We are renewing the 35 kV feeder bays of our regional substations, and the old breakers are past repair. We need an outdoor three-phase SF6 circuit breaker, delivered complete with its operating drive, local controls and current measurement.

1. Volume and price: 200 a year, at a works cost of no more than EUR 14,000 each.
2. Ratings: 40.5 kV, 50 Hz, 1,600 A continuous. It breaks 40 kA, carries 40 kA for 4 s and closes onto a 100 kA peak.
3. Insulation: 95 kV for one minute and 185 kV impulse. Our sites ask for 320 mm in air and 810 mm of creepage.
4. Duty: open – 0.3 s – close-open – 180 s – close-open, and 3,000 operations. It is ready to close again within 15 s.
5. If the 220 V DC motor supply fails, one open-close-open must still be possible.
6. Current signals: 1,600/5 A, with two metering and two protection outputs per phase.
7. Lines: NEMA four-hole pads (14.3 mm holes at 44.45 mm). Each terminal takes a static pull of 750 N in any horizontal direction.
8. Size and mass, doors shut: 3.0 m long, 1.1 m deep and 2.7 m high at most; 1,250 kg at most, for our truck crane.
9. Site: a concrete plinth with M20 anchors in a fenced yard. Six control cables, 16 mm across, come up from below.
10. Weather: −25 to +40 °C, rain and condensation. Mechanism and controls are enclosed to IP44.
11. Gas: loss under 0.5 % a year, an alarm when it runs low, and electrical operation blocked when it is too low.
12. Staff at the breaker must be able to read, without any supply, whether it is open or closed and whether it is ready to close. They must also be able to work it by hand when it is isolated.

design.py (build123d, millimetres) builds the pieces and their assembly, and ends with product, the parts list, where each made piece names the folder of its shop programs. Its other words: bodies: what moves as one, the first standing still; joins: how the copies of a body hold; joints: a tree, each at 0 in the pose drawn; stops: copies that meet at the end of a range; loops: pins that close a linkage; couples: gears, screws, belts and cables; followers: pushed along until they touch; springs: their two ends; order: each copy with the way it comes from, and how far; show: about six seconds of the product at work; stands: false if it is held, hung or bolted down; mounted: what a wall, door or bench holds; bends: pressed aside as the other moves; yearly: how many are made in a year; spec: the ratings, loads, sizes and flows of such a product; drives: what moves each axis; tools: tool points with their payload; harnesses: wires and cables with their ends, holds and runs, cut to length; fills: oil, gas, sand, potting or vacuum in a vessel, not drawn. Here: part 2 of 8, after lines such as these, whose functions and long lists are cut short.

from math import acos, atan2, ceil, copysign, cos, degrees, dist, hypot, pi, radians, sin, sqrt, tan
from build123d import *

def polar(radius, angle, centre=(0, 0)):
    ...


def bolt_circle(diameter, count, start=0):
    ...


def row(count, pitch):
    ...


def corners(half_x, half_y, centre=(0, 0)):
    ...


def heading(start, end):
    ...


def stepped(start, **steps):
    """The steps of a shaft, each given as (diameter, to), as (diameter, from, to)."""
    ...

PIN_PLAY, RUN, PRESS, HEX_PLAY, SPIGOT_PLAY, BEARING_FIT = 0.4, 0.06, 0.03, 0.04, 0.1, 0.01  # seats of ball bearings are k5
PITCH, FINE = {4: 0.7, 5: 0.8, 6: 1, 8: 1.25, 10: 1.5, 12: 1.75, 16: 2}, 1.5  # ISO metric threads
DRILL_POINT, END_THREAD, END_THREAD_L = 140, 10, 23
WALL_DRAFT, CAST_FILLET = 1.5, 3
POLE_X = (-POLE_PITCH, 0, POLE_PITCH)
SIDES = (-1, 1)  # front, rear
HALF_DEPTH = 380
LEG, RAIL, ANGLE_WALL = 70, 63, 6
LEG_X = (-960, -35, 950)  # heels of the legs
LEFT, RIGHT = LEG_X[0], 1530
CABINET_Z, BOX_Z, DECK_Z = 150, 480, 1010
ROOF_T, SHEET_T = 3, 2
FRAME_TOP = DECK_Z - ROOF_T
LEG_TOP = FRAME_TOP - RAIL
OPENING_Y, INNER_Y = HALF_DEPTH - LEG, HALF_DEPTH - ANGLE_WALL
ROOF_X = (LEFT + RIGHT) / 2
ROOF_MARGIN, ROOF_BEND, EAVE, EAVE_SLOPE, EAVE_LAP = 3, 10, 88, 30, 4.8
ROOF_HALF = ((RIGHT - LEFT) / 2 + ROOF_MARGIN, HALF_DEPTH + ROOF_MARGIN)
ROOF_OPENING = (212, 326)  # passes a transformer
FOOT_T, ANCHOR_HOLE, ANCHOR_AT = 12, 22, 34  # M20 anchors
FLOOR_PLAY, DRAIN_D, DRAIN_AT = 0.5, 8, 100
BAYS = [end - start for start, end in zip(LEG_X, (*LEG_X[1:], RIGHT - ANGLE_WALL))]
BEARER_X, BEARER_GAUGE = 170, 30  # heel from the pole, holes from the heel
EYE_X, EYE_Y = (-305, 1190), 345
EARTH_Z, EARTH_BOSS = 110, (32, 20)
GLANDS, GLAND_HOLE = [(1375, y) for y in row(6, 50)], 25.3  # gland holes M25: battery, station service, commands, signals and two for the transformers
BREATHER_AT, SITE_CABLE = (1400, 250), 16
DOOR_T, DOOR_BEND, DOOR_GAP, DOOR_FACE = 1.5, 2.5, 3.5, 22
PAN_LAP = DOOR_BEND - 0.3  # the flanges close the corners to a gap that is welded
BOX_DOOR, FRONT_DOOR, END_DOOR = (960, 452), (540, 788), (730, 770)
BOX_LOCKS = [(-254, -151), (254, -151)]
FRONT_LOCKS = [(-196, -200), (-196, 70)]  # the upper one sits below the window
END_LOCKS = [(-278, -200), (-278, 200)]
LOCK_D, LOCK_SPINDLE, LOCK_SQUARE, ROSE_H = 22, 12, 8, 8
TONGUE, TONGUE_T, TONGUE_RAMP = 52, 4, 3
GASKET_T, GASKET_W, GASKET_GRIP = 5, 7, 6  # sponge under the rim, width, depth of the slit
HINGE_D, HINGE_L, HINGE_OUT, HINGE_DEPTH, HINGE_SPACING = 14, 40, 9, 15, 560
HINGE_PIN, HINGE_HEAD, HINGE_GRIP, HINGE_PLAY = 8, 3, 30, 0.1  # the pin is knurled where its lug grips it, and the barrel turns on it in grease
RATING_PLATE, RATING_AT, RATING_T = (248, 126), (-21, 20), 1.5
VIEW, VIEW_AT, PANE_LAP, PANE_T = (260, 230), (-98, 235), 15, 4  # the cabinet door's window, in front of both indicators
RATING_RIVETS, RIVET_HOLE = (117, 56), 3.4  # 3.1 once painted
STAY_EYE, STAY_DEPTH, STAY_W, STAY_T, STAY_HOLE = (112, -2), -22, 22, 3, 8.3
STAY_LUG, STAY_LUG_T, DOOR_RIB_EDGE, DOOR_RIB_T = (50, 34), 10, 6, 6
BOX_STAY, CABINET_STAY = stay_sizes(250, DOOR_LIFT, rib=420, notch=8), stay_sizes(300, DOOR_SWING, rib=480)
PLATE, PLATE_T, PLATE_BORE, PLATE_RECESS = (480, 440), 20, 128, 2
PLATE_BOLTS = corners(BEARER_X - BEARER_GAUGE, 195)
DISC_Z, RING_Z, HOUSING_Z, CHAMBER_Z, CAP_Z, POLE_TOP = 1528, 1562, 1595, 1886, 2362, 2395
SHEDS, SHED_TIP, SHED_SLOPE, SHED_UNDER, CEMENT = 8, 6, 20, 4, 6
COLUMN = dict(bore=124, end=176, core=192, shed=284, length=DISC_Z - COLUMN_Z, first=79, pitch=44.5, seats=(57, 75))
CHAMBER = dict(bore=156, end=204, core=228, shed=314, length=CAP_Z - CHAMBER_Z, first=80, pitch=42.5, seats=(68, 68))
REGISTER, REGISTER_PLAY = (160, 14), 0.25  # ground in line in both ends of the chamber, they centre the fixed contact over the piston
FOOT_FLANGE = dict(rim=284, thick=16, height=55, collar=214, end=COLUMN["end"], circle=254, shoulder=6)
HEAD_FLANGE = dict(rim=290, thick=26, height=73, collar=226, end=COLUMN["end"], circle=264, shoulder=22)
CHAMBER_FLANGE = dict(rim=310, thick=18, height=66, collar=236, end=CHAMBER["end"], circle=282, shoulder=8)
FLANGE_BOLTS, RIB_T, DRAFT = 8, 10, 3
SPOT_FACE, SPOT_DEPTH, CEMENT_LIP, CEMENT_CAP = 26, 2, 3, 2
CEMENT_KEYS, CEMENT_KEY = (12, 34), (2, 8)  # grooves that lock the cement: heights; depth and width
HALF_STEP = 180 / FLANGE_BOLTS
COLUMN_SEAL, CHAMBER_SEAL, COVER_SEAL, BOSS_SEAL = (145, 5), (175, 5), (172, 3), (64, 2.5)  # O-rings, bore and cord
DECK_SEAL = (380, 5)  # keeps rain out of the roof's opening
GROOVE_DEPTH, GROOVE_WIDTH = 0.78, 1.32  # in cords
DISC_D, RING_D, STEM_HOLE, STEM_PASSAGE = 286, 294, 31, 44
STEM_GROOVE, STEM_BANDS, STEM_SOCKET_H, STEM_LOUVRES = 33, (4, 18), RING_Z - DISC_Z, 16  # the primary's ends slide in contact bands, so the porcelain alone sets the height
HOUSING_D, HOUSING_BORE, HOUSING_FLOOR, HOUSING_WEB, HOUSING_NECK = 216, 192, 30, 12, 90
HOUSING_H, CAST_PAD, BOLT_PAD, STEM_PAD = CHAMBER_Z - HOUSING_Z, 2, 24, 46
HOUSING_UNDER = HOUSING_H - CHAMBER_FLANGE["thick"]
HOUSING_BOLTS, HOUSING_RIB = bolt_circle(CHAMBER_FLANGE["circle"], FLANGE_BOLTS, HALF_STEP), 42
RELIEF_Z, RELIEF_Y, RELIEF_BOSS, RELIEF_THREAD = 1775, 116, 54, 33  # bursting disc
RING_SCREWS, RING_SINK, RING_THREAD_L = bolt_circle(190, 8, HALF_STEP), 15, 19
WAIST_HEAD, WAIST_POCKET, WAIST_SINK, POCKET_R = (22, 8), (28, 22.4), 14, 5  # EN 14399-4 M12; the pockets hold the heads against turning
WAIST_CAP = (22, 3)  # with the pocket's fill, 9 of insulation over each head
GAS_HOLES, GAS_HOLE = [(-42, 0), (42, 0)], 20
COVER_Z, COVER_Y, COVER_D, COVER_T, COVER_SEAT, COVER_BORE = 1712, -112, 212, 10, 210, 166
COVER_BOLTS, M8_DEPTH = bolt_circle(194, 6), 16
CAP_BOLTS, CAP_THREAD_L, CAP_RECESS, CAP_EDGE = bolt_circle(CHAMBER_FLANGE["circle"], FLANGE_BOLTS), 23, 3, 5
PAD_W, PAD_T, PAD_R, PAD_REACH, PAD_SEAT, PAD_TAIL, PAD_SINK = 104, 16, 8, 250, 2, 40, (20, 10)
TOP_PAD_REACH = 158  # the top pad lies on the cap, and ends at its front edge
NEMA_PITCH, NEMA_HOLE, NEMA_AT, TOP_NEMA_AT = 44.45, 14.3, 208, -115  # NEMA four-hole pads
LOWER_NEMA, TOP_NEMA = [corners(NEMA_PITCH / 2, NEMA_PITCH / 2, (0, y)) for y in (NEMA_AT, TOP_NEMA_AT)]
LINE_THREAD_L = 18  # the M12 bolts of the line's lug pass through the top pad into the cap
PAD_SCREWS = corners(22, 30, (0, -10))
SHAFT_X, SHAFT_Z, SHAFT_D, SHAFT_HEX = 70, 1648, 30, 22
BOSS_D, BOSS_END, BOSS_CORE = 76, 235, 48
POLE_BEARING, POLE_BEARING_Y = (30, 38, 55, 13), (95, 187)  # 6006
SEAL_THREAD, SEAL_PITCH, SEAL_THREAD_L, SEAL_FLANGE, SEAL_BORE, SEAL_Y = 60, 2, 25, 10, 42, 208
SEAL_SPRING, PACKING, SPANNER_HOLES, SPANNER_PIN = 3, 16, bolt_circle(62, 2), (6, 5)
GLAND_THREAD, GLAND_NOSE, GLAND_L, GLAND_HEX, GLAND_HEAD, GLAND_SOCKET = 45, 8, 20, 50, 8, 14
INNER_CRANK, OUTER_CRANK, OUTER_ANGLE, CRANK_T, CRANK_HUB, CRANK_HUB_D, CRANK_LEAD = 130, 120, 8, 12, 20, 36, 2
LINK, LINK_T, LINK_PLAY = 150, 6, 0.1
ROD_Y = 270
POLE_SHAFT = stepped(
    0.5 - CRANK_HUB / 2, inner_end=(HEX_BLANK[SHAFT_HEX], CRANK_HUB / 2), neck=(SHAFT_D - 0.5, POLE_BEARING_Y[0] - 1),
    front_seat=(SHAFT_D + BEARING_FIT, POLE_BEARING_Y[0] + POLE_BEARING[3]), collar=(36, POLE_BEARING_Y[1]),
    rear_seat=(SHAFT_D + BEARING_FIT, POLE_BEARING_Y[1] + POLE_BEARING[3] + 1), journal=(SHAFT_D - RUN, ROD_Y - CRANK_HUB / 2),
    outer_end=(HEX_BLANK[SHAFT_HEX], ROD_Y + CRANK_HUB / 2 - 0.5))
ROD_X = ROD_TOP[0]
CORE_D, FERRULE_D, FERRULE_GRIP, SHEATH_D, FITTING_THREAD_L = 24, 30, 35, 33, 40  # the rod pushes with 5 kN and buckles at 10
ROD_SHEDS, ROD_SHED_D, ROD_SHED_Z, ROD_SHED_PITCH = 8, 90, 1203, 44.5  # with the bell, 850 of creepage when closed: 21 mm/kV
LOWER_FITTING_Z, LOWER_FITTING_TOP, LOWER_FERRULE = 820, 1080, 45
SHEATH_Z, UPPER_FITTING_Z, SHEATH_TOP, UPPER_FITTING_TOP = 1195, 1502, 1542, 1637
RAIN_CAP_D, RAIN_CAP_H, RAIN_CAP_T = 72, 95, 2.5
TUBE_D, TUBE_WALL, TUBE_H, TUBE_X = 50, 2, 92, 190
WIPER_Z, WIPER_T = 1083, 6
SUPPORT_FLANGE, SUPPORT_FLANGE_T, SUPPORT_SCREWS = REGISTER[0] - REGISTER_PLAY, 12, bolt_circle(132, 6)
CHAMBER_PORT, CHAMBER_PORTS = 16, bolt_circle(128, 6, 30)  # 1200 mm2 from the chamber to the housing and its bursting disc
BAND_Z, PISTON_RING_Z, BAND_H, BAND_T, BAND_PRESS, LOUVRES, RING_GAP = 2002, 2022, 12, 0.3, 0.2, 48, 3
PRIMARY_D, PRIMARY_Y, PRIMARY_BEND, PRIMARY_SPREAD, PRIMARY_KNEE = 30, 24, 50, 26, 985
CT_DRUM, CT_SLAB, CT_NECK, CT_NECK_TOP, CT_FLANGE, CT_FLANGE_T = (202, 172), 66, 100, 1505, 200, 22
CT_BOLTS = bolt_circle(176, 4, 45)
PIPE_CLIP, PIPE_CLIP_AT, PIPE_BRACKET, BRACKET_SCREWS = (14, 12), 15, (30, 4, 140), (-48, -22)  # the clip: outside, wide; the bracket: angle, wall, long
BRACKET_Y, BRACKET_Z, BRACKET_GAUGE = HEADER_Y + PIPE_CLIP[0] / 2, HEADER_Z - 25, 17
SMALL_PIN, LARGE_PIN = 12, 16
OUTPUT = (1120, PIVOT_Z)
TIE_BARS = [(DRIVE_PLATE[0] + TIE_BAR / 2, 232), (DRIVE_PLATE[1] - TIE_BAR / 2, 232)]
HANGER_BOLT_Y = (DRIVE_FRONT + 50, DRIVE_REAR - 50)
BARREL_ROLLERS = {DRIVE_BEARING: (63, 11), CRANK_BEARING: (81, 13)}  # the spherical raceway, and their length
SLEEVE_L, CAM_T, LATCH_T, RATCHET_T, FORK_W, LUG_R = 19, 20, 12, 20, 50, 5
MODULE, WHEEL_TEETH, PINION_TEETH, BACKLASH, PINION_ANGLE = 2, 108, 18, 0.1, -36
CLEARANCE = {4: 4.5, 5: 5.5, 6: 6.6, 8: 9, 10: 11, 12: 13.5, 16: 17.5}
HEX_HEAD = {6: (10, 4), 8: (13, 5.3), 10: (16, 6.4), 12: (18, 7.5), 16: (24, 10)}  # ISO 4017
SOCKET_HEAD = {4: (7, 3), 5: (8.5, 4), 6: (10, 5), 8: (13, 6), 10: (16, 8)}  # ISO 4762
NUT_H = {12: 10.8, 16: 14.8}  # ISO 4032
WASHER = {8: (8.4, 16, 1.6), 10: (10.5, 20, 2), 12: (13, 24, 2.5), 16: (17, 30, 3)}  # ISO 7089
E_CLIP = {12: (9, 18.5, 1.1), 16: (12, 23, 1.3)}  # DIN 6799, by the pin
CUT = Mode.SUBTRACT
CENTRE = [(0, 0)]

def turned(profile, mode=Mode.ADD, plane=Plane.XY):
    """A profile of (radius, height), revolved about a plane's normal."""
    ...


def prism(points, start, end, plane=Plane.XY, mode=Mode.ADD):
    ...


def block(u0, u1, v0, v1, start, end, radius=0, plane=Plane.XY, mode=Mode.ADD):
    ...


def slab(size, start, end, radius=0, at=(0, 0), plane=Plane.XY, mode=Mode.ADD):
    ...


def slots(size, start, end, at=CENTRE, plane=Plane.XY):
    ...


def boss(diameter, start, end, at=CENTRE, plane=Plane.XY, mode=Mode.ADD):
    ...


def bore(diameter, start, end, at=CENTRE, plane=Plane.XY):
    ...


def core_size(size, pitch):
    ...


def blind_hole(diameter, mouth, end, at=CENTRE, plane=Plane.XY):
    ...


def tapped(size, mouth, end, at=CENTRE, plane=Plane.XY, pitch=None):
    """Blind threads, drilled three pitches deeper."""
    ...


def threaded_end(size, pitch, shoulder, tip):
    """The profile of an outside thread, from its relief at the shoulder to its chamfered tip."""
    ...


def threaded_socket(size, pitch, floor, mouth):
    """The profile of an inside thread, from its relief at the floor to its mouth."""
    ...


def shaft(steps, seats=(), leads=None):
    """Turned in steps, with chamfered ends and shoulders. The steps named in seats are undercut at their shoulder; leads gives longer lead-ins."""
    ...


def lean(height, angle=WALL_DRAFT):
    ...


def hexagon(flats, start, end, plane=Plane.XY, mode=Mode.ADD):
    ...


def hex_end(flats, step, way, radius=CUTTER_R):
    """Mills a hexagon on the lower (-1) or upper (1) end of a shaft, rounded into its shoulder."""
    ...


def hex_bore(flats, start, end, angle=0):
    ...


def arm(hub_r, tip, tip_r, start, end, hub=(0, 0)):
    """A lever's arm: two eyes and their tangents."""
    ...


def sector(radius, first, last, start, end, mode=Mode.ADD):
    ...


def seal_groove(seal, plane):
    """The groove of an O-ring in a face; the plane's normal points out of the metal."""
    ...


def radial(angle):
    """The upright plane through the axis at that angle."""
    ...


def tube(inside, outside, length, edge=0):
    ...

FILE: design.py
def gear_teeth(teeth, start, end, angle):
    """An involute spur gear of 20 degrees with a tooth at angle."""
    pitch_r = MODULE * teeth / 2
    base_r, tip_r, root_r = pitch_r * cos(radians(20)), pitch_r + MODULE, pitch_r - 1.25 * MODULE
    foot_r = max(base_r, root_r)
    radii = [foot_r + (tip_r - foot_r) * share for share in (0, 0.15, 0.5, 1)]

    def half(radius):
        roll = acos(min(base_r / radius, 1))
        return degrees((pi * MODULE / 2 - BACKLASH) / (2 * pitch_r) + tan(radians(20)) - radians(20) - tan(roll) + roll)

    with BuildSketch(Plane.XY.offset(start)) as sketch:
        with BuildLine():
            for k in range(teeth):
                middle, step = angle + 360 * k / teeth, 360 / teeth
                for side in (-1, 1):
                    Spline(*[polar(r, middle + side * half(r)) for r in radii])
                    if foot_r > root_r:
                        Line(*[polar(r, middle + side * half(foot_r)) for r in (root_r, foot_r)])
                ThreePointArc(*[polar(tip_r, middle + side * half(tip_r)) for side in (-1, 0, 1)])
                ThreePointArc(*[polar(root_r, middle + a) for a in (half(foot_r), step / 2, step - half(foot_r))])
        make_face()
    extrude(sketch.sketch, end - start, dir=(0, 0, 1))


# ---------------------------------------------------------------- Standard parts
def chamfered_hexagon(flats, height):
    corner = flats / 2 / cos(pi / 6) + 0.1
    edge = (corner - flats * 0.48) * tan(pi / 6)
    hexagon(flats, 0, height)
    turned([(0, 0), (flats * 0.48, 0), (corner, edge), (corner, height - edge), (flats * 0.48, height), (0, height)], Mode.INTERSECT)


def make_bolt(d, length, head=None):
    with BuildPart() as piece:
        chamfered_hexagon(*head or HEX_HEAD[d])
        turned([(0, -length), (d / 2 - 0.6, -length), (d / 2, 0.6 - length), (d / 2, 0), (0, 0)])
    return piece.part


def make_screw(d, length):
    head, key = SOCKET_HEAD[d]
    with BuildPart() as piece:
        turned([(0, -length), (d / 2 - 0.5, -length), (d / 2, 0.5 - length), (d / 2, 0), (head / 2, 0), (head / 2, d), (0, d)])
        hexagon(key, 0.45 * d, d, mode=CUT)
    return piece.part


def make_nut(d, flats=None, height=None):
    height = height or NUT_H[d]
    with BuildPart() as piece:
        chamfered_hexagon(flats or HEX_HEAD[d][0], height)
        bore(d, 0, height)
    return piece.part


def on_washer(fastener, washer):
    """A screw or nut with its captive washer, whose underside is Z = 0."""
    with BuildPart() as piece:
        add(tube(*washer))
        add(Pos(0, 0, washer[2]) * fastener)
    return piece.part


def make_washer_bolt(d, length):
    return on_washer(make_bolt(d, length), WASHER[d])


def make_washer_screw(d, length, washer):
    return on_washer(make_screw(d, length), washer)


def make_washer_nut(d):
    return on_washer(make_nut(d), WASHER[d])


def make_o_ring(seal):
    with BuildPart() as piece:
        Torus((seal[0] + seal[1]) / 2, seal[1] / 2)
    return piece.part


def make_inner_ring(bearing):
    return tube(bearing[0], bearing[1], bearing[3])


def make_outer_ring(bearing):
    return tube(bearing[1] + 0.1, bearing[2], bearing[3])


def make_barrel_inner_ring(bearing):
    inside, land, outside, width = bearing
    raceway, roller = BARREL_ROLLERS[bearing]
    with BuildPart() as piece:
        with Locations((0, 0, width / 2)):  # the row of rollers is one band
            Sphere(raceway / 2)
            Cylinder(outside / 2, roller, mode=Mode.INTERSECT)
        boss(land, 0, width)
        bore(inside, 0, width)
    return piece.part


def make_barrel_outer_ring(bearing):
    _, _, outside, width = bearing
    with BuildPart() as piece:
        boss(outside, 0, width)
        with Locations((0, 0, width / 2)):
            Sphere((BARREL_ROLLERS[bearing][0] + RUN) / 2, mode=CUT)
    return piece.part


def make_bush(inside, outside, length):
    return tube(inside, outside + 2 * PRESS, length)


def make_clevis(d):
    """DIN 71752: the pin's axis is Z, the rod leaves along X."""
    with BuildPart() as piece:
        prism([(-1.2 * d, -d, 0.8 * d), (3 * d, -d), (3 * d, d), (-1.2 * d, d, 0.8 * d)], -d, d)
        boss(1.65 * d, 3 * d, 4 * d, plane=Plane.YZ)
        block(-2 * d, 2 * d, -d, d, -d / 2 - 0.15, d / 2 + 0.15, mode=CUT)
        bore(d, -d, d)
        bore(d, 2 * d, 4 * d, plane=Plane.YZ)
    return piece.part


def pin_steps(d, grip, play=RUN):
    """A pin that is too thick for an E-clip steps down to a tail, which takes a washer before the clip."""
    tail, end = min(d, LARGE_PIN), -grip - PIN_PLAY
    (groove, _, thick), seat = E_CLIP[tail], end - WASHER[LARGE_PIN][2] * (d > tail)
    neck = {"neck": (tail - RUN, end)} if d > tail else {}
    return stepped(seat - 4.5, tip=(tail - RUN, seat - thick - 0.05), groove=(groove, seat), **neck, shank=(d - play, 0), head=(d + 6, 3))


def headed_pin(d, grip, play=RUN):
    with BuildPart() as piece:
        shaft(pin_steps(d, grip, play), ["shank"], dict.fromkeys(("tip", "neck" if d > LARGE_PIN else "shank"), (0, 0)))
        chamfer(piece.edges().sort_by(Axis.Z)[0], 1)
    return piece.part


def make_small_pin():
    return headed_pin(SMALL_PIN, 2 * SMALL_PIN)


def make_gang_pin():
    return headed_pin(LARGE_PIN, 2 * LARGE_PIN)


def make_roller_pin():
    return headed_pin(LARGE_PIN, FORK_W)


def make_e_clip(d):
    groove, outside, thick = E_CLIP[d]
    with BuildPart() as piece:
        boss(outside, 0, thick)
        bore(groove, 0, thick)
        block(0, outside, -0.42 * groove, 0.42 * groove, 0, thick, mode=CUT)
    return piece.part


def make_dowel(d, length):
    with BuildPart() as piece:
        boss(d + PRESS, 0, length)
        chamfer(piece.edges().filter_by(GeomType.CIRCLE), 1)
    return piece.part


def make_spring_pin(d, length):
    with BuildPart() as piece:
        boss(d + PRESS, 0, length)
        chamfer(piece.edges().filter_by(GeomType.CIRCLE), d / 10)
        bore(0.6 * d, 0, length)
        block(0, d, -0.2, 0.2, 0, length, mode=CUT)
    return piece.part


def coil_spring(spring):
    """A coil spring, drawn as its envelope at the fitted length"""
    return tube(spring["outer"] - 2 * spring["wire"], spring["outer"], spring["fitted"])


# ---------------------------------------------------------------- Stand, box and cabinet
def angle_bar(size, length, wall=ANGLE_WALL):
    with BuildPart() as piece:
        prism([(0, 0), (size, 0), (size, wall), (wall, wall), (wall, size), (0, size)], 0, length)
    return piece.part


def make_leg():
    return angle_bar(LEG, LEG_TOP)


def make_cabinet_post():
    return angle_bar(LEG, LEG_TOP - CABINET_Z)


def make_left_rail():
    return angle_bar(RAIL, LEG_X[1] - LEG_X[0] - LEG)


def make_right_rail():
    return angle_bar(RAIL, LEG_X[2] - LEG_X[1] - LEG)


def make_cabinet_rail():
    return angle_bar(RAIL, RIGHT - LEG_X[2] - 2 * LEG)


def make_cross_rail():
    return angle_bar(RAIL, 2 * OPENING_Y)


HANGING_ANGLE = [(0, 0), (-RAIL, 0), (-RAIL, -ANGLE_WALL), (-ANGLE_WALL, -ANGLE_WALL), (-ANGLE_WALL, -RAIL), (0, -RAIL)]


def make_rear_top_rail():
    with BuildPart() as piece:
        prism(HANGING_ANGLE, 0, RIGHT - LEFT, Plane.YZ)
        bore(CLEARANCE[16], -ANGLE_WALL, 0, [(x - LEFT, EYE_Y - HALF_DEPTH) for x in EYE_X])
    return piece.part


def make_front_top_rail():
    rear = make_rear_top_rail()
    with BuildPart() as piece:
        mirror(rear, Plane.XZ)
    return piece.part


BEARER_HOLES = [(-BEARER_GAUGE, y) for _, y in PLATE_BOLTS[:2]]
BEARER_THREADS = [(BRACKET_Y + BRACKET_GAUGE, z) for z in BRACKET_SCREWS]
HANGER_HOLES = [(side * y, OUTPUT[1] + TIE_BARS[0][1] - FRAME_TOP) for side in SIDES for y in HANGER_BOLT_Y]


def coped_angle():
    """A cross member whose ends are notched to go under the top rails."""
    prism(HANGING_ANGLE, -INNER_Y, INNER_Y, Plane.XZ)
    for side in SIDES:
        block(-RAIL, 0, side * (HALF_DEPTH - RAIL), side * INNER_Y, -ANGLE_WALL, 0, mode=CUT)


def make_end_rail():
    with BuildPart() as piece:
        coped_angle()
    return piece.part


def make_bearer():
    with BuildPart() as piece:
        coped_angle()
        bore(CLEARANCE[16], -ANGLE_WALL, 0, BEARER_HOLES)
        bore(6, -ANGLE_WALL, 0, BEARER_THREADS, Plane.YZ)
    return piece.part


def make_drive_hanger():
    with BuildPart() as piece:  # drilled for either hand
        coped_angle()
        bore(CLEARANCE[12], -ANGLE_WALL, 0, HANGER_HOLES, Plane.YZ)
    return piece.part


def make_foot_plate():
    with BuildPart() as piece:
        block(0, LEG - ANGLE_WALL, 0, LEG - ANGLE_WALL, 0, FOOT_T)
        bore(ANCHOR_HOLE, 0, FOOT_T, [(ANCHOR_AT, ANCHOR_AT)])
    return piece.part


def drains(length):
    return corners(length / 2 - DRAIN_AT, DRAIN_AT, (length / 2, 0))


def floor_sheet(length):
    """A floor between two cross rails, counted from the heel of the left one, with drain holes."""
    block(ANGLE_WALL + FLOOR_PLAY, length - FLOOR_PLAY, FLOOR_PLAY - INNER_Y, INNER_Y - FLOOR_PLAY, 0, SHEET_T, 2)
    bore(DRAIN_D, 0, SHEET_T, drains(length))


def make_left_floor():
    with BuildPart() as piece:
        floor_sheet(BAYS[0])
    return piece.part


def make_right_floor():
    with BuildPart() as piece:
        floor_sheet(BAYS[1])
    return piece.part


def make_cabinet_floor():
    with BuildPart() as piece:
        floor_sheet(BAYS[2])
        bore(GLAND_HOLE, 0, SHEET_T, [(x - LEG_X[2], y) for x, y in [BREATHER_AT] + GLANDS])
    return piece.part


def make_drain_plug():
    """Snaps into a floor from below; its slits let water out and keep insects out."""
    r = DRAIN_D / 2
    with BuildPart() as piece:
        turned([(0, -1.5), (r + 3, -1.5), (r + 3, 0), (r, 0), (r, SHEET_T), (r + 0.3, SHEET_T), (r - 0.3, SHEET_T + 1.5), (r - 1, SHEET_T + 1.5), (r - 1, -1), (0, -1)])
        slots((0.8, 4), -1.5, -1, [(u, 0) for u in row(3, 1.6)])
        slots((2 * DRAIN_D, 1.5), 0, SHEET_T + 1.5)
    return piece.part


def make_cabinet_wall():
    with BuildPart() as piece:
        block(-OPENING_Y, OPENING_Y, 0, BOX_Z - CABINET_Z - RAIL, 0, SHEET_T)
    return piece.part


def make_cabinet_back():
    with BuildPart() as piece:
        slab(FRONT_DOOR, 0, SHEET_T, 3)
    return piece.part


def edge_planes(half_x, half_y):
    """For each edge of a flat: a plane whose u points outward and v up, and half the edge's length."""
    for angle, reach, half in ((0, half_x, half_y), (90, half_y, half_x), (180, half_x, half_y), (270, half_y, half_x)):
        yield Plane((*polar(reach, angle), 0), radial(angle).x_dir, radial(angle).z_dir), half


def bend_down(plane, half, thick, radius, angle):
    """The bend that turns the edge of a flat down; the flat's underside is v = 0."""
    with BuildSketch(plane) as sketch:
        with BuildLine():
            inside = CenterArc((0, -radius), radius, 90 - angle, angle)
            outside = CenterArc((0, -radius), radius + thick, 90 - angle, angle)
            Line(inside @ 0, outside @ 0)
            Line(inside @ 1, outside @ 1)
        make_face()
    extrude(sketch.sketch, half, both=True)


def make_roof():
    half_x, half_y = ROOF_HALF
    root = polar(ROOF_BEND, 90 - EAVE_SLOPE, (0, -ROOF_BEND))
    run, fall = polar(1, EAVE_SLOPE)
    with BuildPart() as piece:
        slab((2 * half_x, 2 * half_y), 0, ROOF_T)
        for plane, half in edge_planes(half_x, half_y):  # four eaves, welded along the hips
            bend_down(plane, half, ROOF_T, ROOF_BEND, EAVE_SLOPE)
            slope = Plane(plane.from_local_coords(root), plane.x_dir * run - plane.y_dir * fall, plane.x_dir * fall + plane.y_dir * run)
            top = half + EAVE_LAP
            prism([(0, -top), (EAVE, -top - EAVE * run), (EAVE, top + EAVE * run), (0, top)], 0, ROOF_T, slope)
        for pole in POLE_X:
            x = pole - ROOF_X
            slab(ROOF_OPENING, 0, ROOF_T, 30, (x, 0), mode=CUT)
            bore(CLEARANCE[16], 0, ROOF_T, [(x + u, v) for u, v in PLATE_BOLTS])
            bore(TUBE_D - 2 * TUBE_WALL, 0, ROOF_T, [(x + TUBE_X, ROD_Y)])
        bore(CLEARANCE[16], 0, ROOF_T, [(x - ROOF_X, side * EYE_Y) for x in EYE_X for side in SIDES])
    return piece.part


def make_rod_tube():
    return tube(TUBE_D - 2 * TUBE_WALL, TUBE_D, TUBE_H)


def make_eye_bolt():
    with BuildPart() as piece:  # DIN 580 M16
        turned([(0, -27), (8, -27), (8, 0), (17.5, 0), (17.5, 6), (9, 12), (0, 12)])
        with Locations(Pos(0, 0, 32) * Rot(0, 90, 0)):
            Torus(24.5, 7)
    return piece.part


def make_earth_boss():
    with BuildPart() as piece:
        boss(EARTH_BOSS[0], 0, EARTH_BOSS[1])
        chamfer(piece.edges().filter_by(GeomType.CIRCLE).sort_by(Axis.Z)[-1], 1)
        bore(12, 0, EARTH_BOSS[1])
    return piece.part


def pan(size, depth):
    """A folded pan with its face at DOOR_FACE and its flanges toward the frame."""
    under, corner = DOOR_FACE - DOOR_T, DOOR_BEND + DOOR_T
    slab((size[0] - 2 * corner, size[1] - 2 * corner), under, DOOR_FACE)
    for plane, half in edge_planes(size[0] / 2 - corner, size[1] / 2 - corner):
        edge = Plane(plane.origin + Vector(0, 0, under), plane.x_dir, plane.z_dir)
        bend_down(edge, half, DOOR_T, DOOR_BEND, 90)
        block(DOOR_BEND, corner, DOOR_T - depth, -DOOR_BEND, -half - PAN_LAP, half + PAN_LAP, plane=edge)


def door(size, locks, rivets=()):
    with BuildPart() as piece:
        pan(size, DOOR_FACE - DOOR_GAP)
        bore(LOCK_D + 0.4, 0, DOOR_FACE, locks)
        if rivets:
            bore(RIVET_HOLE, 0, DOOR_FACE, rivets)
    return piece.part


def make_box_door():
    return door(BOX_DOOR, BOX_LOCKS)


def make_front_door():
    leaf = door(FRONT_DOOR, FRONT_LOCKS, corners(*RATING_RIVETS, RATING_AT))
    with BuildPart() as piece:
        add(leaf)
        slab(VIEW, 0, DOOR_FACE, 10, VIEW_AT, mode=CUT)
    return piece.part


def make_window_pane():
    """Bonded over the door's opening from outside, with elastic sealant all round."""
    with BuildPart() as piece:
        slab([size + 2 * PANE_LAP for size in VIEW], 0, PANE_T, 15)
    return piece.part


def make_end_door():
    return door(END_DOOR, END_LOCKS)


def make_end_cover():
    with BuildPart() as piece:
        pan((END_DOOR[0], BOX_DOOR[1]), DOOR_FACE)
    return piece.part


def rim_band(size, width, start, end, mode=Mode.ADD):
    """A band of that width, centred on the rim of a door."""
    with BuildSketch(Plane.XY.offset(start)) as sketch:
        Rectangle(*[s - DOOR_T + width for s in size])
        Rectangle(*[s - DOOR_T - width for s in size], mode=CUT)
    extrude(sketch.sketch, end - start, dir=(0, 0, 1), mode=mode)


def gasket(size):
    """An edge seal on the door's rim, drawn free: the frame squeezes its sponge by 30%."""
    with BuildPart() as piece:
        rim_band(size, GASKET_W, DOOR_GAP - GASKET_T, DOOR_GAP + GASKET_GRIP)
        rim_band(size, DOOR_T, DOOR_GAP, DOOR_GAP + GASKET_GRIP, CUT)
    return piece.part


def make_box_gasket():
    return gasket(BOX_DOOR)


def make_front_gasket():
    return gasket(FRONT_DOOR)


def make_end_gasket():
    return gasket(END_DOOR)


def make_hinge_lug():
    """The frame's half of a plain weld-on hinge: the door lies toward +X and opens toward +Y."""
    with BuildPart() as piece:
        turned([(0, -HINGE_L), (HINGE_D / 2, -HINGE_L, 4), (HINGE_D / 2, 0), (0, 0)])
        block(-3, 3, -HINGE_DEPTH, 0, 5 - HINGE_L, -1)
        bore(HINGE_PIN - PRESS, -HINGE_GRIP - 1, 0)
        bore(HINGE_PIN / 2, -HINGE_L, 0)  # for a drift
    return piece.part


def make_hinge_pin():
    r, under = HINGE_PIN / 2, HINGE_L - HINGE_HEAD
    with BuildPart() as piece:
        turned([(0, -HINGE_GRIP), (r - 1, -HINGE_GRIP), (r, 3 - HINGE_GRIP), (r, under), (HINGE_D / 2, under), (HINGE_D / 2, HINGE_L, 2), (0, HINGE_L)])
    return piece.part


def make_hinge_barrel():
    with BuildPart() as piece:
        boss(HINGE_D, 0, HINGE_L - HINGE_HEAD)
        block(0, HINGE_OUT, -3, 3, 5, HINGE_L - 5)
        bore(HINGE_PIN + HINGE_PLAY, 0, HINGE_L)
    return piece.part


def door_rib(stay):
    """Stiffens a door, and carries the eye of its stay."""
    start, end, edge, back, (u, v) = HINGE_OUT + DOOR_T, stay["rib"], DOOR_RIB_EDGE, DOOR_FACE - DOOR_T, STAY_EYE
    with BuildPart() as piece:
        prism([(start + 3, back), (start, back - 3), (start, edge + 5), (start + 12, edge, 5), (u - 24, edge, 5), (u - 10, v - 12, 8), (u + 10, v - 12, 8),
               (u + 60, edge, 20), (end, edge, 3), (end, back)], -DOOR_RIB_T, 0)
        bore(6, -DOOR_RIB_T, 0, [STAY_EYE])
    return piece.part


def make_door_rib():
    return door_rib(CABINET_STAY)


def make_box_door_rib():
    return door_rib(BOX_STAY)


def make_stay_lug():
    half, reach = STAY_LUG[0] / 2, STAY_LUG[1]
    with BuildPart() as piece:
        prism([(-half, 0), (-half, -reach, 10), (half, -reach, 10), (half, 0)], -STAY_LUG_T, 0)
        bore(6, -STAY_LUG_T, 0, [(0, STAY_DEPTH)])
    return piece.part


def door_stay(stay):
    """Slides on the lug's screw until its slot ends; there a notch drops over the screw and props a lifted door."""
    (near, far), notch = stay["slot"], stay["notch"]
    with BuildPart() as piece:
        if notch:
            half = STAY_W / 2
            prism([(-half, -half, 10), (far - 30, -half, 10), (far - 15, -half - notch, 10), (far + 14, -half - notch, 10), (far + 14, half, 10), (-half, half, 10)], 0, STAY_T)
        else:
            arm(STAY_W / 2, (far + 3, 0), STAY_W / 2, 0, STAY_T)
        bore(STAY_HOLE, 0, STAY_T)
        with BuildSketch():
            SlotCenterPoint(((near + far) / 2, 0), (far, 0), STAY_HOLE)
            if notch:
                SlotCenterPoint((far, -notch / 2), (far, 0), STAY_HOLE)
        extrude(amount=STAY_T, mode=CUT)
    return piece.part


def make_door_stay():
    return door_stay(CABINET_STAY)


def make_box_door_stay():
    return door_stay(BOX_STAY)


def make_lock_body():
    with BuildPart() as piece:
        turned([(0, -16), (LOCK_D / 2, -16), (LOCK_D / 2, 0), (18, 0), (16, ROSE_H, 3), (0, ROSE_H)])
        bore(LOCK_SPINDLE + 0.1, -16, ROSE_H)
        sector(9, -110, 20, ROSE_H - 3, ROSE_H, CUT)  # a quarter turn between stops
    return piece.part


def make_handle():
    """Stands on its rose; the grip points along X."""
    tongue = -(ROSE_H + DOOR_FACE + ANGLE_WALL)
    grip = [(-28, 12, 7, 27), (-14, 22, 13, 29), (5, 24, 15, 30), (35, 19, 12, 33), (70, 17, 10, 32), (98, 12, 7, 27)]  # along, wide, thick, high
    with BuildPart() as piece:
        for along, wide, thick, high in grip:
            with BuildSketch(Plane.YZ.offset(along)), Locations((0, high)):
                RectangleRounded(wide, thick, 0.42 * thick)
        loft()
        turned([(0, tongue), (LOCK_SPINDLE / 2, tongue), (LOCK_SPINDLE / 2, 0), (12, 0), (12, 4), (9, 10), (9, 29), (0, 29)])
        sector(8.8, -20, 20, -2.8, 0)
        slab((LOCK_SQUARE, LOCK_SQUARE), tongue - TONGUE_T, tongue, 1)
        bore(5, tongue - TONGUE_T, tongue + 12)
    return piece.part


def make_tongue():
    with BuildPart() as piece:
        block(-10, 10, -TONGUE, 10, 0, TONGUE_T, 6)
        for side in SIDES:  # ramps that draw the door in
            prism([(side * 3, TONGUE_T), (side * 10, TONGUE_T), (side * 10, TONGUE_T - TONGUE_RAMP)], 20, TONGUE, Plane.XZ, CUT)
        prism([(5 - TONGUE, TONGUE_T), (-TONGUE, TONGUE_T), (-TONGUE, TONGUE_T - TONGUE_RAMP)], -10, 10, Plane.YZ, CUT)
        slab((LOCK_SQUARE + 0.15,) * 2, 0, TONGUE_T, mode=CUT)
    return piece.part


def make_rating_plate():
    with BuildPart() as piece:
        slab(RATING_PLATE, 0, RATING_T, 4)
        bore(RIVET_HOLE, 0, RATING_T, corners(*RATING_RIVETS))
    return piece.part


def make_rivet():
    grip = RATING_T + DOOR_T
    with BuildPart() as piece:
        turned([(0, 1.8), (2.6, 1.8, 1.6), (2.6, 0), (1.5, 0), (1.5, -grip), (2.6, -grip), (2.6, -grip - 1.8, 1.6), (0, -grip - 1.8)])
    return piece.part


# ---------------------------------------------------------------- Poles: the shell
def make_pole_plate():
    with BuildPart() as piece:
        slab(PLATE, 0, PLATE_T, 12)
        bore(PLATE_BORE, 0, PLATE_T)
        bore(CT_FLANGE + 1, 0, PLATE_RECESS)  # centres and seals the transformer
        bore(CLEARANCE[16], 0, PLATE_T, PLATE_BOLTS)
        bore(12, 0, PLATE_T, flange_bolts(FOOT_FLANGE))
        bore(8, 0, PLATE_T, CT_BOLTS)
        seal_groove(COLUMN_SEAL, Plane.XY.offset(PLATE_T))
        seal_groove(DECK_SEAL, Plane.YX)
    return piece.part


def porcelain(size, registers=()):
    """A hollow insulator with ground ends and sloping sheds."""
    inner, end, core, tip, length = size["bore"] / 2, size["end"] / 2, size["core"] / 2, size["shed"] / 2, size["length"]
    low, high = size["seats"][0], length - size["seats"][1]
    under, over = [(tip - core) * tan(radians(slope)) for slope in (SHED_UNDER, SHED_SLOPE)]
    profile = [(inner, 0), (end, 0), (end, low), (core, low + 4, 4)]
    for k in range(SHEDS):
        z = size["first"] + k * size["pitch"]
        profile += [(core, z + under, 5), (tip, z, 3), (tip, z + SHED_TIP, 3), (core, z + SHED_TIP + over, 5)]
    profile += [(core, high - 2, 2), (end, high), (end, length), (inner, length)]
    with BuildPart() as piece:
        turned(profile)
        for register in registers:
            bore(*register)
    return piece.part


def make_column_porcelain():
    return porcelain(COLUMN)


CHAMBER_REGISTERS = [(REGISTER[0], z, z + REGISTER[1]) for z in (0, CHAMBER["length"] - REGISTER[1])]


def make_chamber_porcelain():
    return porcelain(CHAMBER, CHAMBER_REGISTERS)


def flange_bolts(size):
    return bolt_circle(size["circle"], FLANGE_BOLTS)


def ribs(profile, root, tip, first):
    """A ring of cast ribs of that outline, which thin by the draft from the height root to the height tip."""
    thin = RIB_T / 2 - lean(abs(tip - root))
    with BuildPart() as rib:
        prism(profile, -RIB_T, RIB_T, Plane.XZ)
        prism([(-RIB_T / 2, root), (RIB_T / 2, root), (thin, tip), (-thin, tip)], 0, CHAMBER_FLANGE["rim"], Plane.YZ, Mode.INTERSECT)
    with PolarLocations(0, FLANGE_BOLTS, first):
        add(rib.part)


def flange_casting(size):
    """A flange as cast, without its bore; the ribs stay full for the height of its shoulder."""
    rim, collar, thick, height = size["rim"] / 2, size["collar"] / 2, size["thick"] + SPOT_DEPTH, size["height"]
    toe, foot, crest = rim - 8, thick - 4, height - 9
    with BuildPart() as piece:
        turned([(0, 0), (rim, 0), (rim - 1, thick, 3), (collar + lean(height - thick, DRAFT), thick, 5), (collar, height, 4), (0, height)])
        ribs([(collar - 2, foot), (toe, foot), (toe - 1, thick + size["shoulder"], 4), (collar - 2, crest)], foot, crest, HALF_STEP)
        fillet(piece.edges(Select.NEW), CAST_FILLET)
    return piece.part


def cement_room(size, inner):
    """The profile of a flange's grooved bore and its pouring lip, inward to that radius."""
    wall, (depth, width) = size["end"] / 2 + CEMENT, CEMENT_KEY
    keys = [point for z in CEMENT_KEYS for point in ((wall, z), (wall + depth, z), (wall + depth, z + width), (wall, z + width))]
    return [(inner, 0), (wall, 0), *keys, (wall, size["height"] - CEMENT_LIP), (wall + CEMENT_LIP, size["height"]), (inner, size["height"])]


def flange(size):
    """A ribbed flange that is cemented round the end of a porcelain."""
    casting = flange_casting(size)
    with BuildPart() as piece:
        add(casting)
        turned(cement_room(size, 0), CUT)
        bore(CLEARANCE[12], 0, size["thick"], flange_bolts(size))
        bore(SPOT_FACE, size["thick"], size["height"], flange_bolts(size))
    return piece.part


def make_foot_flange():
    return flange(FOOT_FLANGE)


def make_head_flange():
    return flange(HEAD_FLANGE)


def make_chamber_flange():
    return flange(CHAMBER_FLANGE)


def cement(size):
    """It stands a little above the flange, and sheds the rain."""
    *room, (lip, top), (inner, _) = cement_room(size, size["end"] / 2)
    with BuildPart() as piece:
        turned([*room, (lip, top), (lip, top + CEMENT_CAP), (inner, top + CEMENT_CAP)])
    return piece.part


def make_foot_cement():
    return cement(FOOT_FLANGE)


def make_head_cement():
    return cement(HEAD_FLANGE)


def make_chamber_cement():
    return cement(CHAMBER_FLANGE)


def stem_socket(y):
    """Takes an end of the primary, in two contact bands."""
    bore(STEM_HOLE, 0, STEM_SOCKET_H, [(0, y)])
    for z in STEM_BANDS:
        bore(STEM_GROOVE, z, z + BAND_H, [(0, y)])


def make_terminal_disc():
    """The lower terminal: the rear leg of the primary plugs into it, the front leg passes clear."""
    height = RING_Z - DISC_Z
    pad, root = (height - PAD_T) / 2, polar(DISC_D / 2 - 0.5, 55)
    half = [root, (PAD_W / 2, root[1] + root[0] - PAD_W / 2, 20), (PAD_W / 2, PAD_REACH, PAD_R)]
    with BuildPart() as piece:
        boss(DISC_D, 0, height)
        prism(half + [(-u, *rest) for u, *rest in reversed(half)], pad, pad + PAD_T)  # NEMA four-hole pad
        bore(NEMA_HOLE, 0, height, LOWER_NEMA)
        bore(CLEARANCE[12], 0, height, flange_bolts(HEAD_FLANGE))
        stem_socket(PRIMARY_Y)
        bore(STEM_PASSAGE, 0, height, [(0, -PRIMARY_Y)])
        bore(GAS_HOLE, 0, height, GAS_HOLES)
        seal_groove(COLUMN_SEAL, Plane.XY.offset(height))
        seal_groove(COLUMN_SEAL, Plane.YX)
    return piece.part


WAIST_SEATS = [Pos(*at, HOUSING_Z - RING_Z - WAIST_SINK) * Rot(0, 0, heading((0, 0), at) + 90) for at in flange_bolts(HEAD_FLANGE)]


def make_insulating_flange():
    """Carries the head and parts it from the lower terminal, so that the current takes the primary loop."""
    height, rim, inner = HOUSING_Z - RING_Z, RING_D / 2, COLUMN["bore"] / 2
    with BuildPart() as piece:
        turned([(inner, 0), (rim, 0, 3), (rim, height, 3), (inner, height)])
        bore(CLEARANCE[12], 0, height, flange_bolts(HEAD_FLANGE))
        for seat in WAIST_SEATS:
            slab(WAIST_POCKET, 0, WAIST_SINK, POCKET_R, plane=Plane(seat), mode=CUT)
        bore(CLEARANCE[10], 0, height, RING_SCREWS)
        bore(SOCKET_HEAD[10][0] + 2, 0, RING_SINK, RING_SCREWS)
        seal_groove(COLUMN_SEAL, Plane.XY.offset(height))
    return piece.part


def make_waist_bolt():
    return make_bolt(12, 95, WAIST_HEAD)


def make_waist_cap():
    """Potted over a sunk waist bolt, so that no metal of the lower terminal's potential lies bare beside the housing."""
    bolt, (cap, proud) = make_waist_bolt(), WAIST_CAP
    with BuildPart() as piece:
        slab(WAIST_POCKET, 0, WAIST_SINK, POCKET_R)
        turned([(0, WAIST_SINK), (cap / 2, WAIST_SINK), (cap / 2 - 1, WAIST_SINK + proud), (0, WAIST_SINK + proud)])
        add(bolt, mode=CUT)
    return piece.part


WINDOW = Plane((0, 0, COVER_Z - HOUSING_Z), (1, 0, 0), (0, -1, 0))
BEARING_TUBE = Plane((SHAFT_X, 0, SHAFT_Z - HOUSING_Z), (-1, 0, 0), (0, 1, 0))
RELIEF_PORT = Plane((0, 0, RELIEF_Z - HOUSING_Z), (1, 0, 0), (0, 1, 0))


def housing_body():
    """The outside as cast; the mould parts at Y = 0."""
    wall, rim, under = HOUSING_D / 2, CHAMBER_FLANGE["rim"] / 2, HOUSING_UNDER + CAST_PAD
    with BuildPart() as piece:
        turned([(0, 0), (wall, 0), (wall, under, 8), (rim, under), (rim, HOUSING_H), (0, HOUSING_H)], plane=Plane.XY.rotated((0, 0, 180 - HALF_STEP)))
        ribs([(wall - 3, under - HOUSING_RIB), (rim - 8, under + 1), (wall - 3, under + 1)], under + 1, under - HOUSING_RIB, 0)
        fillet(piece.edges(Select.NEW), CAST_FILLET)
        turned([(0, 0), (RELIEF_BOSS / 2 + lean(RELIEF_Y), 0), (RELIEF_BOSS / 2, RELIEF_Y), (0, RELIEF_Y)], plane=RELIEF_PORT)
        fillet(piece.edges(Select.NEW), CAST_FILLET)
        turned([(0, -25), (25, -25), (BOSS_D / 2 + lean(BOSS_END, 1), 0), (BOSS_D / 2, BOSS_END), (0, BOSS_END)], plane=BEARING_TUBE)
        fillet(piece.edges(Select.NEW), CAST_FILLET)
        turned([(0, 0), (COVER_SEAT / 2 + lean(-COVER_Y, 1), 0), (COVER_SEAT / 2, -COVER_Y), (0, -COVER_Y)], plane=WINDOW.rotated((0, 90, 0)))
        fillet(piece.edges(Select.NEW), CAST_FILLET)
    return piece.part


def cast_pads(diameter, face, way, at):
    """Raised seats with sloping sides, whose machined faces look up (1) or down (-1)."""
    r, foot = diameter / 2, face - way * CAST_PAD
    for u, v in at:
        turned([(0, face), (r, face), (r + lean(CAST_PAD, 43), foot), (0, foot)], plane=Plane((u, v, 0)))


def housing_room():
    """What the core leaves hollow."""
    inner, web, pad = HOUSING_BORE / 2, HOUSING_WEB, STEM_PAD / 2
    with BuildPart() as piece:
        turned([(0, web), (58, web, 4), (76, HOUSING_FLOOR, 4), (inner, HOUSING_FLOOR, 4), (inner, HOUSING_UNDER, 8), (0, HOUSING_UNDER)])
        boss(COVER_BORE, 0, -COVER_Y, plane=WINDOW)
        boss(BOSS_CORE, 15, BOSS_END, plane=BEARING_TUBE)
        turned([(0, web), (pad + lean(STEM_SOCKET_H), web), (pad, STEM_SOCKET_H, CAST_FILLET), (0, STEM_SOCKET_H)], CUT, Plane((0, -PRIMARY_Y, 0)))
        fillet(piece.edges().filter_by(GeomType.CIRCLE).sort_by_distance((0, pad - PRIMARY_Y, web))[0], CAST_FILLET)
    return piece.part


def tube_bore():
    """The profile of the bearing tube's seat, thread and O-ring recess."""
    seat, floor = POLE_BEARING[2] / 2, BOSS_END - SEAL_THREAD_L - 2 * SEAL_PITCH
    ring, recess = BOSS_SEAL[0] / 2 + BOSS_SEAL[1], BOSS_END - BOSS_SEAL[1] * GROOVE_DEPTH
    return [(seat, POLE_BEARING_Y[0]), (seat, floor - 2), (seat + 1, floor), *threaded_socket(SEAL_THREAD, SEAL_PITCH, floor, recess), (ring, recess), (ring, BOSS_END)]

def make_housing():
    body, room = housing_body(), housing_room()
    with BuildPart() as piece:
        add(body)
        cast_pads(BOLT_PAD, HOUSING_UNDER, -1, HOUSING_BOLTS)
        add(room, mode=CUT)
        bore(HOUSING_NECK, HOUSING_UNDER, HOUSING_H)
        tapped(8, -COVER_Y, -COVER_Y - M8_DEPTH, COVER_BOLTS, WINDOW)
        turned([(0, POLE_BEARING_Y[0]), *tube_bore(), (0, BOSS_END)], CUT, BEARING_TUBE)
        bore(RELIEF_THREAD, 0, RELIEF_Y, plane=RELIEF_PORT)
        bore(CLEARANCE[12], HOUSING_UNDER, HOUSING_H, HOUSING_BOLTS)
        bore(8, HOUSING_UNDER, HOUSING_H, SUPPORT_SCREWS)
        tapped(10, 0, RING_THREAD_L, RING_SCREWS)
        bore(CHAMBER_PORT, HOUSING_UNDER, HOUSING_H, CHAMBER_PORTS)
        stem_socket(-PRIMARY_Y)
        bore(GAS_HOLE, 0, HOUSING_WEB, GAS_HOLES)
        seal_groove(CHAMBER_SEAL, Plane.XY.offset(HOUSING_H))
    return piece.part


def make_bursting_disc():
    """Vents a pole to the rear if an arc stays alight."""
    with BuildPart() as piece:
        chamfered_hexagon(41, 14)
        boss(RELIEF_THREAD, -16, 0)
        bore(24, -16, 6)
        bore(24, 7, 14)
    return piece.part


def make_round_cover():
    with BuildPart() as piece:
        turned([(0, 0), (COVER_D / 2, 0), (COVER_D / 2, COVER_T, 1), (0, COVER_T)])
        bore(CLEARANCE[8], 0, COVER_T, COVER_BOLTS)
        seal_groove(COVER_SEAL, Plane.YX)
    return piece.part


def terminal_seat():
    half, tail, radius = PAD_W / 2 + 0.5, PAD_TAIL + 0.5, PAD_R + 0.5
    return [(-half, -PAD_REACH), (half, -PAD_REACH), (half, tail, radius), (-half, tail, radius)]


def cap_profile():
    height, rim, seat = POLE_TOP - CAP_Z, CHAMBER_FLANGE["rim"] / 2, REGISTER[0] / 2
    return [(0, CAP_RECESS), (seat, CAP_RECESS), (seat, 0), (rim, 0), (rim, height, CAP_EDGE), (0, height)]


def make_cap():
    """Its recess centres the fixed contact."""
    seat = POLE_TOP - CAP_Z - PAD_SEAT
    with BuildPart() as piece:
        turned(cap_profile())
        prism(terminal_seat(), seat, seat + PAD_SEAT, mode=CUT)
        tapped(8, seat, seat - M8_DEPTH, PAD_SCREWS)
        tapped(12, seat, seat - LINE_THREAD_L, TOP_NEMA)
        tapped(12, 0, CAP_THREAD_L, CAP_BOLTS)
        tapped(8, CAP_RECESS, CAP_RECESS + M8_DEPTH, SUPPORT_SCREWS + CENTRE)
        seal_groove(CHAMBER_SEAL, Plane.YX)
    return piece.part


def make_top_terminal():
    with BuildPart() as piece:
        block(-PAD_W / 2, PAD_W / 2, -TOP_PAD_REACH, PAD_TAIL, 0, PAD_T, PAD_R)
        bore(NEMA_HOLE, 0, PAD_T, TOP_NEMA)  # NEMA four-hole pad
        bore(CLEARANCE[8], 0, PAD_T, PAD_SCREWS)
        bore(PAD_SINK[0], PAD_T - PAD_SINK[1], PAD_T, PAD_SCREWS)
    return piece.part


# ---------------------------------------------------------------- Poles: crank shaft and insulating rod
def end_thread(step, way):
    """The thread for the bolt at the lower (-1) or upper (1) end of a shaft's step."""
    end = step[1 if way < 0 else 2]
    tapped(END_THREAD, end, end - way * END_THREAD_L)


def make_pole_shaft():
    """Z runs from the pole's axis to the rear."""
    with BuildPart() as piece:
        shaft(POLE_SHAFT, ["inner_end", "front_seat", "rear_seat", "outer_end"], {"journal": (1, 3)})
        for name, way in (("inner_end", -1), ("outer_end", 1)):
            hex_end(SHAFT_HEX, POLE_SHAFT[name], way)
            end_thread(POLE_SHAFT[name], way)
    return piece.part


def crank(length, eye_r, hex_angle):
    with BuildPart() as piece:
        arm(CRANK_HUB_D / 2, (length, 0), eye_r, -CRANK_T / 2, CRANK_T / 2)
        boss(CRANK_HUB_D, -CRANK_HUB / 2, CRANK_HUB / 2)
        bore(SHAFT_HEX, -CRANK_HUB / 2, CRANK_HUB / 2)
        chamfer(piece.edges(Select.LAST).filter_by(GeomType.CIRCLE), CRANK_LEAD)
        hex_bore(SHAFT_HEX, -CRANK_HUB / 2, CRANK_HUB / 2, hex_angle)
        bore(SMALL_PIN, -CRANK_T / 2, CRANK_T / 2, [(length, 0)])
    return piece.part


def make_inner_crank():
    return crank(INNER_CRANK, 12, 0)


def make_outer_crank():
    return crank(OUTER_CRANK, 11, -OUTER_ANGLE)


def make_seal_housing():
    """Screws into the bearing tube, locates the outer bearing and holds the packing; Z = 0 is the tube's end."""
    nose, pilot = POLE_BEARING_Y[1] + POLE_BEARING[3] + 0.2 - BOSS_END, (POLE_BEARING[2] - RUN) / 2
    throat, box, socket = SHAFT_D / 2 + 0.25, SEAL_Y - BOSS_END, SEAL_FLANGE - GLAND_SOCKET
    with BuildPart() as piece:
        turned([(BOSS_D / 2, SEAL_FLANGE, 1), (BOSS_D / 2, 0), *threaded_end(SEAL_THREAD, SEAL_PITCH, 0, -SEAL_THREAD_L), (pilot, -SEAL_THREAD_L),
                (pilot, nose + 1), (pilot - 0.5, nose), (BOSS_CORE / 2, nose), (BOSS_CORE / 2, nose + 2), (throat, nose + 2), (throat, box),
                (SEAL_BORE / 2, box), (SEAL_BORE / 2, socket - 2), (core_size(GLAND_THREAD, FINE) / 2, socket), *threaded_socket(GLAND_THREAD, FINE, socket, SEAL_FLANGE)])
        blind_hole(SPANNER_PIN[0], SEAL_FLANGE, SEAL_FLANGE - SPANNER_PIN[1], SPANNER_HOLES)
    return piece.part


def make_seal_gland():
    throat, nose = SHAFT_D / 2 + 0.25, (SEAL_BORE - SPIGOT_PLAY) / 2
    with BuildPart() as piece:
        turned([(throat, 0), (throat, GLAND_L), *threaded_end(GLAND_THREAD, FINE, GLAND_L, GLAND_NOSE), (nose, GLAND_NOSE), (nose, 0)])
        hexagon(GLAND_HEX, GLAND_L, GLAND_L + GLAND_HEAD)
        bore(2 * throat, 0, GLAND_L + GLAND_HEAD)
    return piece.part


def make_link():
    with BuildPart() as piece:
        arm(12, (LINK, 0), 12, 0, LINK_T)
        bore(SMALL_PIN, 0, LINK_T, [(0, 0), (LINK, 0)])
    return piece.part


def rod_fitting(length, shank, ferrule):
    """A ferrule with its mouth at Z = 0, a shank and an M12 end."""
    shoulder = length - FITTING_THREAD_L
    with BuildPart() as piece:
        turned([(0, 0), (FERRULE_D / 2, 0), (FERRULE_D / 2, ferrule), (shank / 2, ferrule + 8, 3), (shank / 2, shoulder),
                *threaded_end(SMALL_PIN, PITCH[SMALL_PIN], shoulder, length), (0, length)])
        blind_hole(CORE_D, 0, FERRULE_GRIP)
    return piece.part


def make_upper_fitting():
    return rod_fitting(UPPER_FITTING_TOP - UPPER_FITTING_Z, 16, SHEATH_TOP - UPPER_FITTING_Z)


def make_lower_fitting():
    return rod_fitting(LOWER_FITTING_TOP - LOWER_FITTING_Z, 20, LOWER_FERRULE)


def make_rod_core():
    with BuildPart() as piece:
        boss(CORE_D, 0, UPPER_FITTING_Z - LOWER_FITTING_TOP + 2 * FERRULE_GRIP)
    return piece.part


def make_rod_sheath():
    skin, tip, ferrule, top = SHEATH_D / 2, ROD_SHED_D / 2, UPPER_FITTING_Z - SHEATH_Z, SHEATH_TOP - SHEATH_Z
    profile = [(CORE_D / 2, 0), (skin, 0)]
    for k in range(ROD_SHEDS):
        z = ROD_SHED_Z - SHEATH_Z + k * ROD_SHED_PITCH
        profile += [(skin, z - 3, 2), (tip, z - 1.5, 1), (tip, z + 1.5, 1), (skin, z + 6, 2)]
    with BuildPart() as piece:
        turned(profile + [(skin, top), (FERRULE_D / 2, top), (FERRULE_D / 2, ferrule), (CORE_D / 2, ferrule)])
    return piece.part


def make_rod_wiper():
    """Shuts the roof tube; its membrane follows the rod's sway of 6 each way."""
    size = TUBE_D - 2 * TUBE_WALL
    with BuildPart() as piece:
        boss(size, 0, WIPER_T)
        bore(size - 4, 0, WIPER_T - 1)
        bore(CORE_D, 0, WIPER_T, [(ROD_X - TUBE_X, 0)])
    return piece.part


def make_rain_cap():
    """An insulating bell: it covers the roof tube and adds to the rod's creepage."""
    crown, seat, hub = RAIN_CAP_D / 2, (CORE_D + 0.1) / 2, 16
    rim = crown + lean(RAIN_CAP_H, 1)
    with BuildPart() as piece:
        turned([(seat, 0), (crown, 0, 3), (rim, -RAIN_CAP_H), (rim - RAIN_CAP_T, -RAIN_CAP_H), (crown - RAIN_CAP_T, -RAIN_CAP_T, 1),
                (seat + 3 + lean(hub), -RAIN_CAP_T, 1), (seat + 3, -hub), (seat, -hub)])
    return piece.part
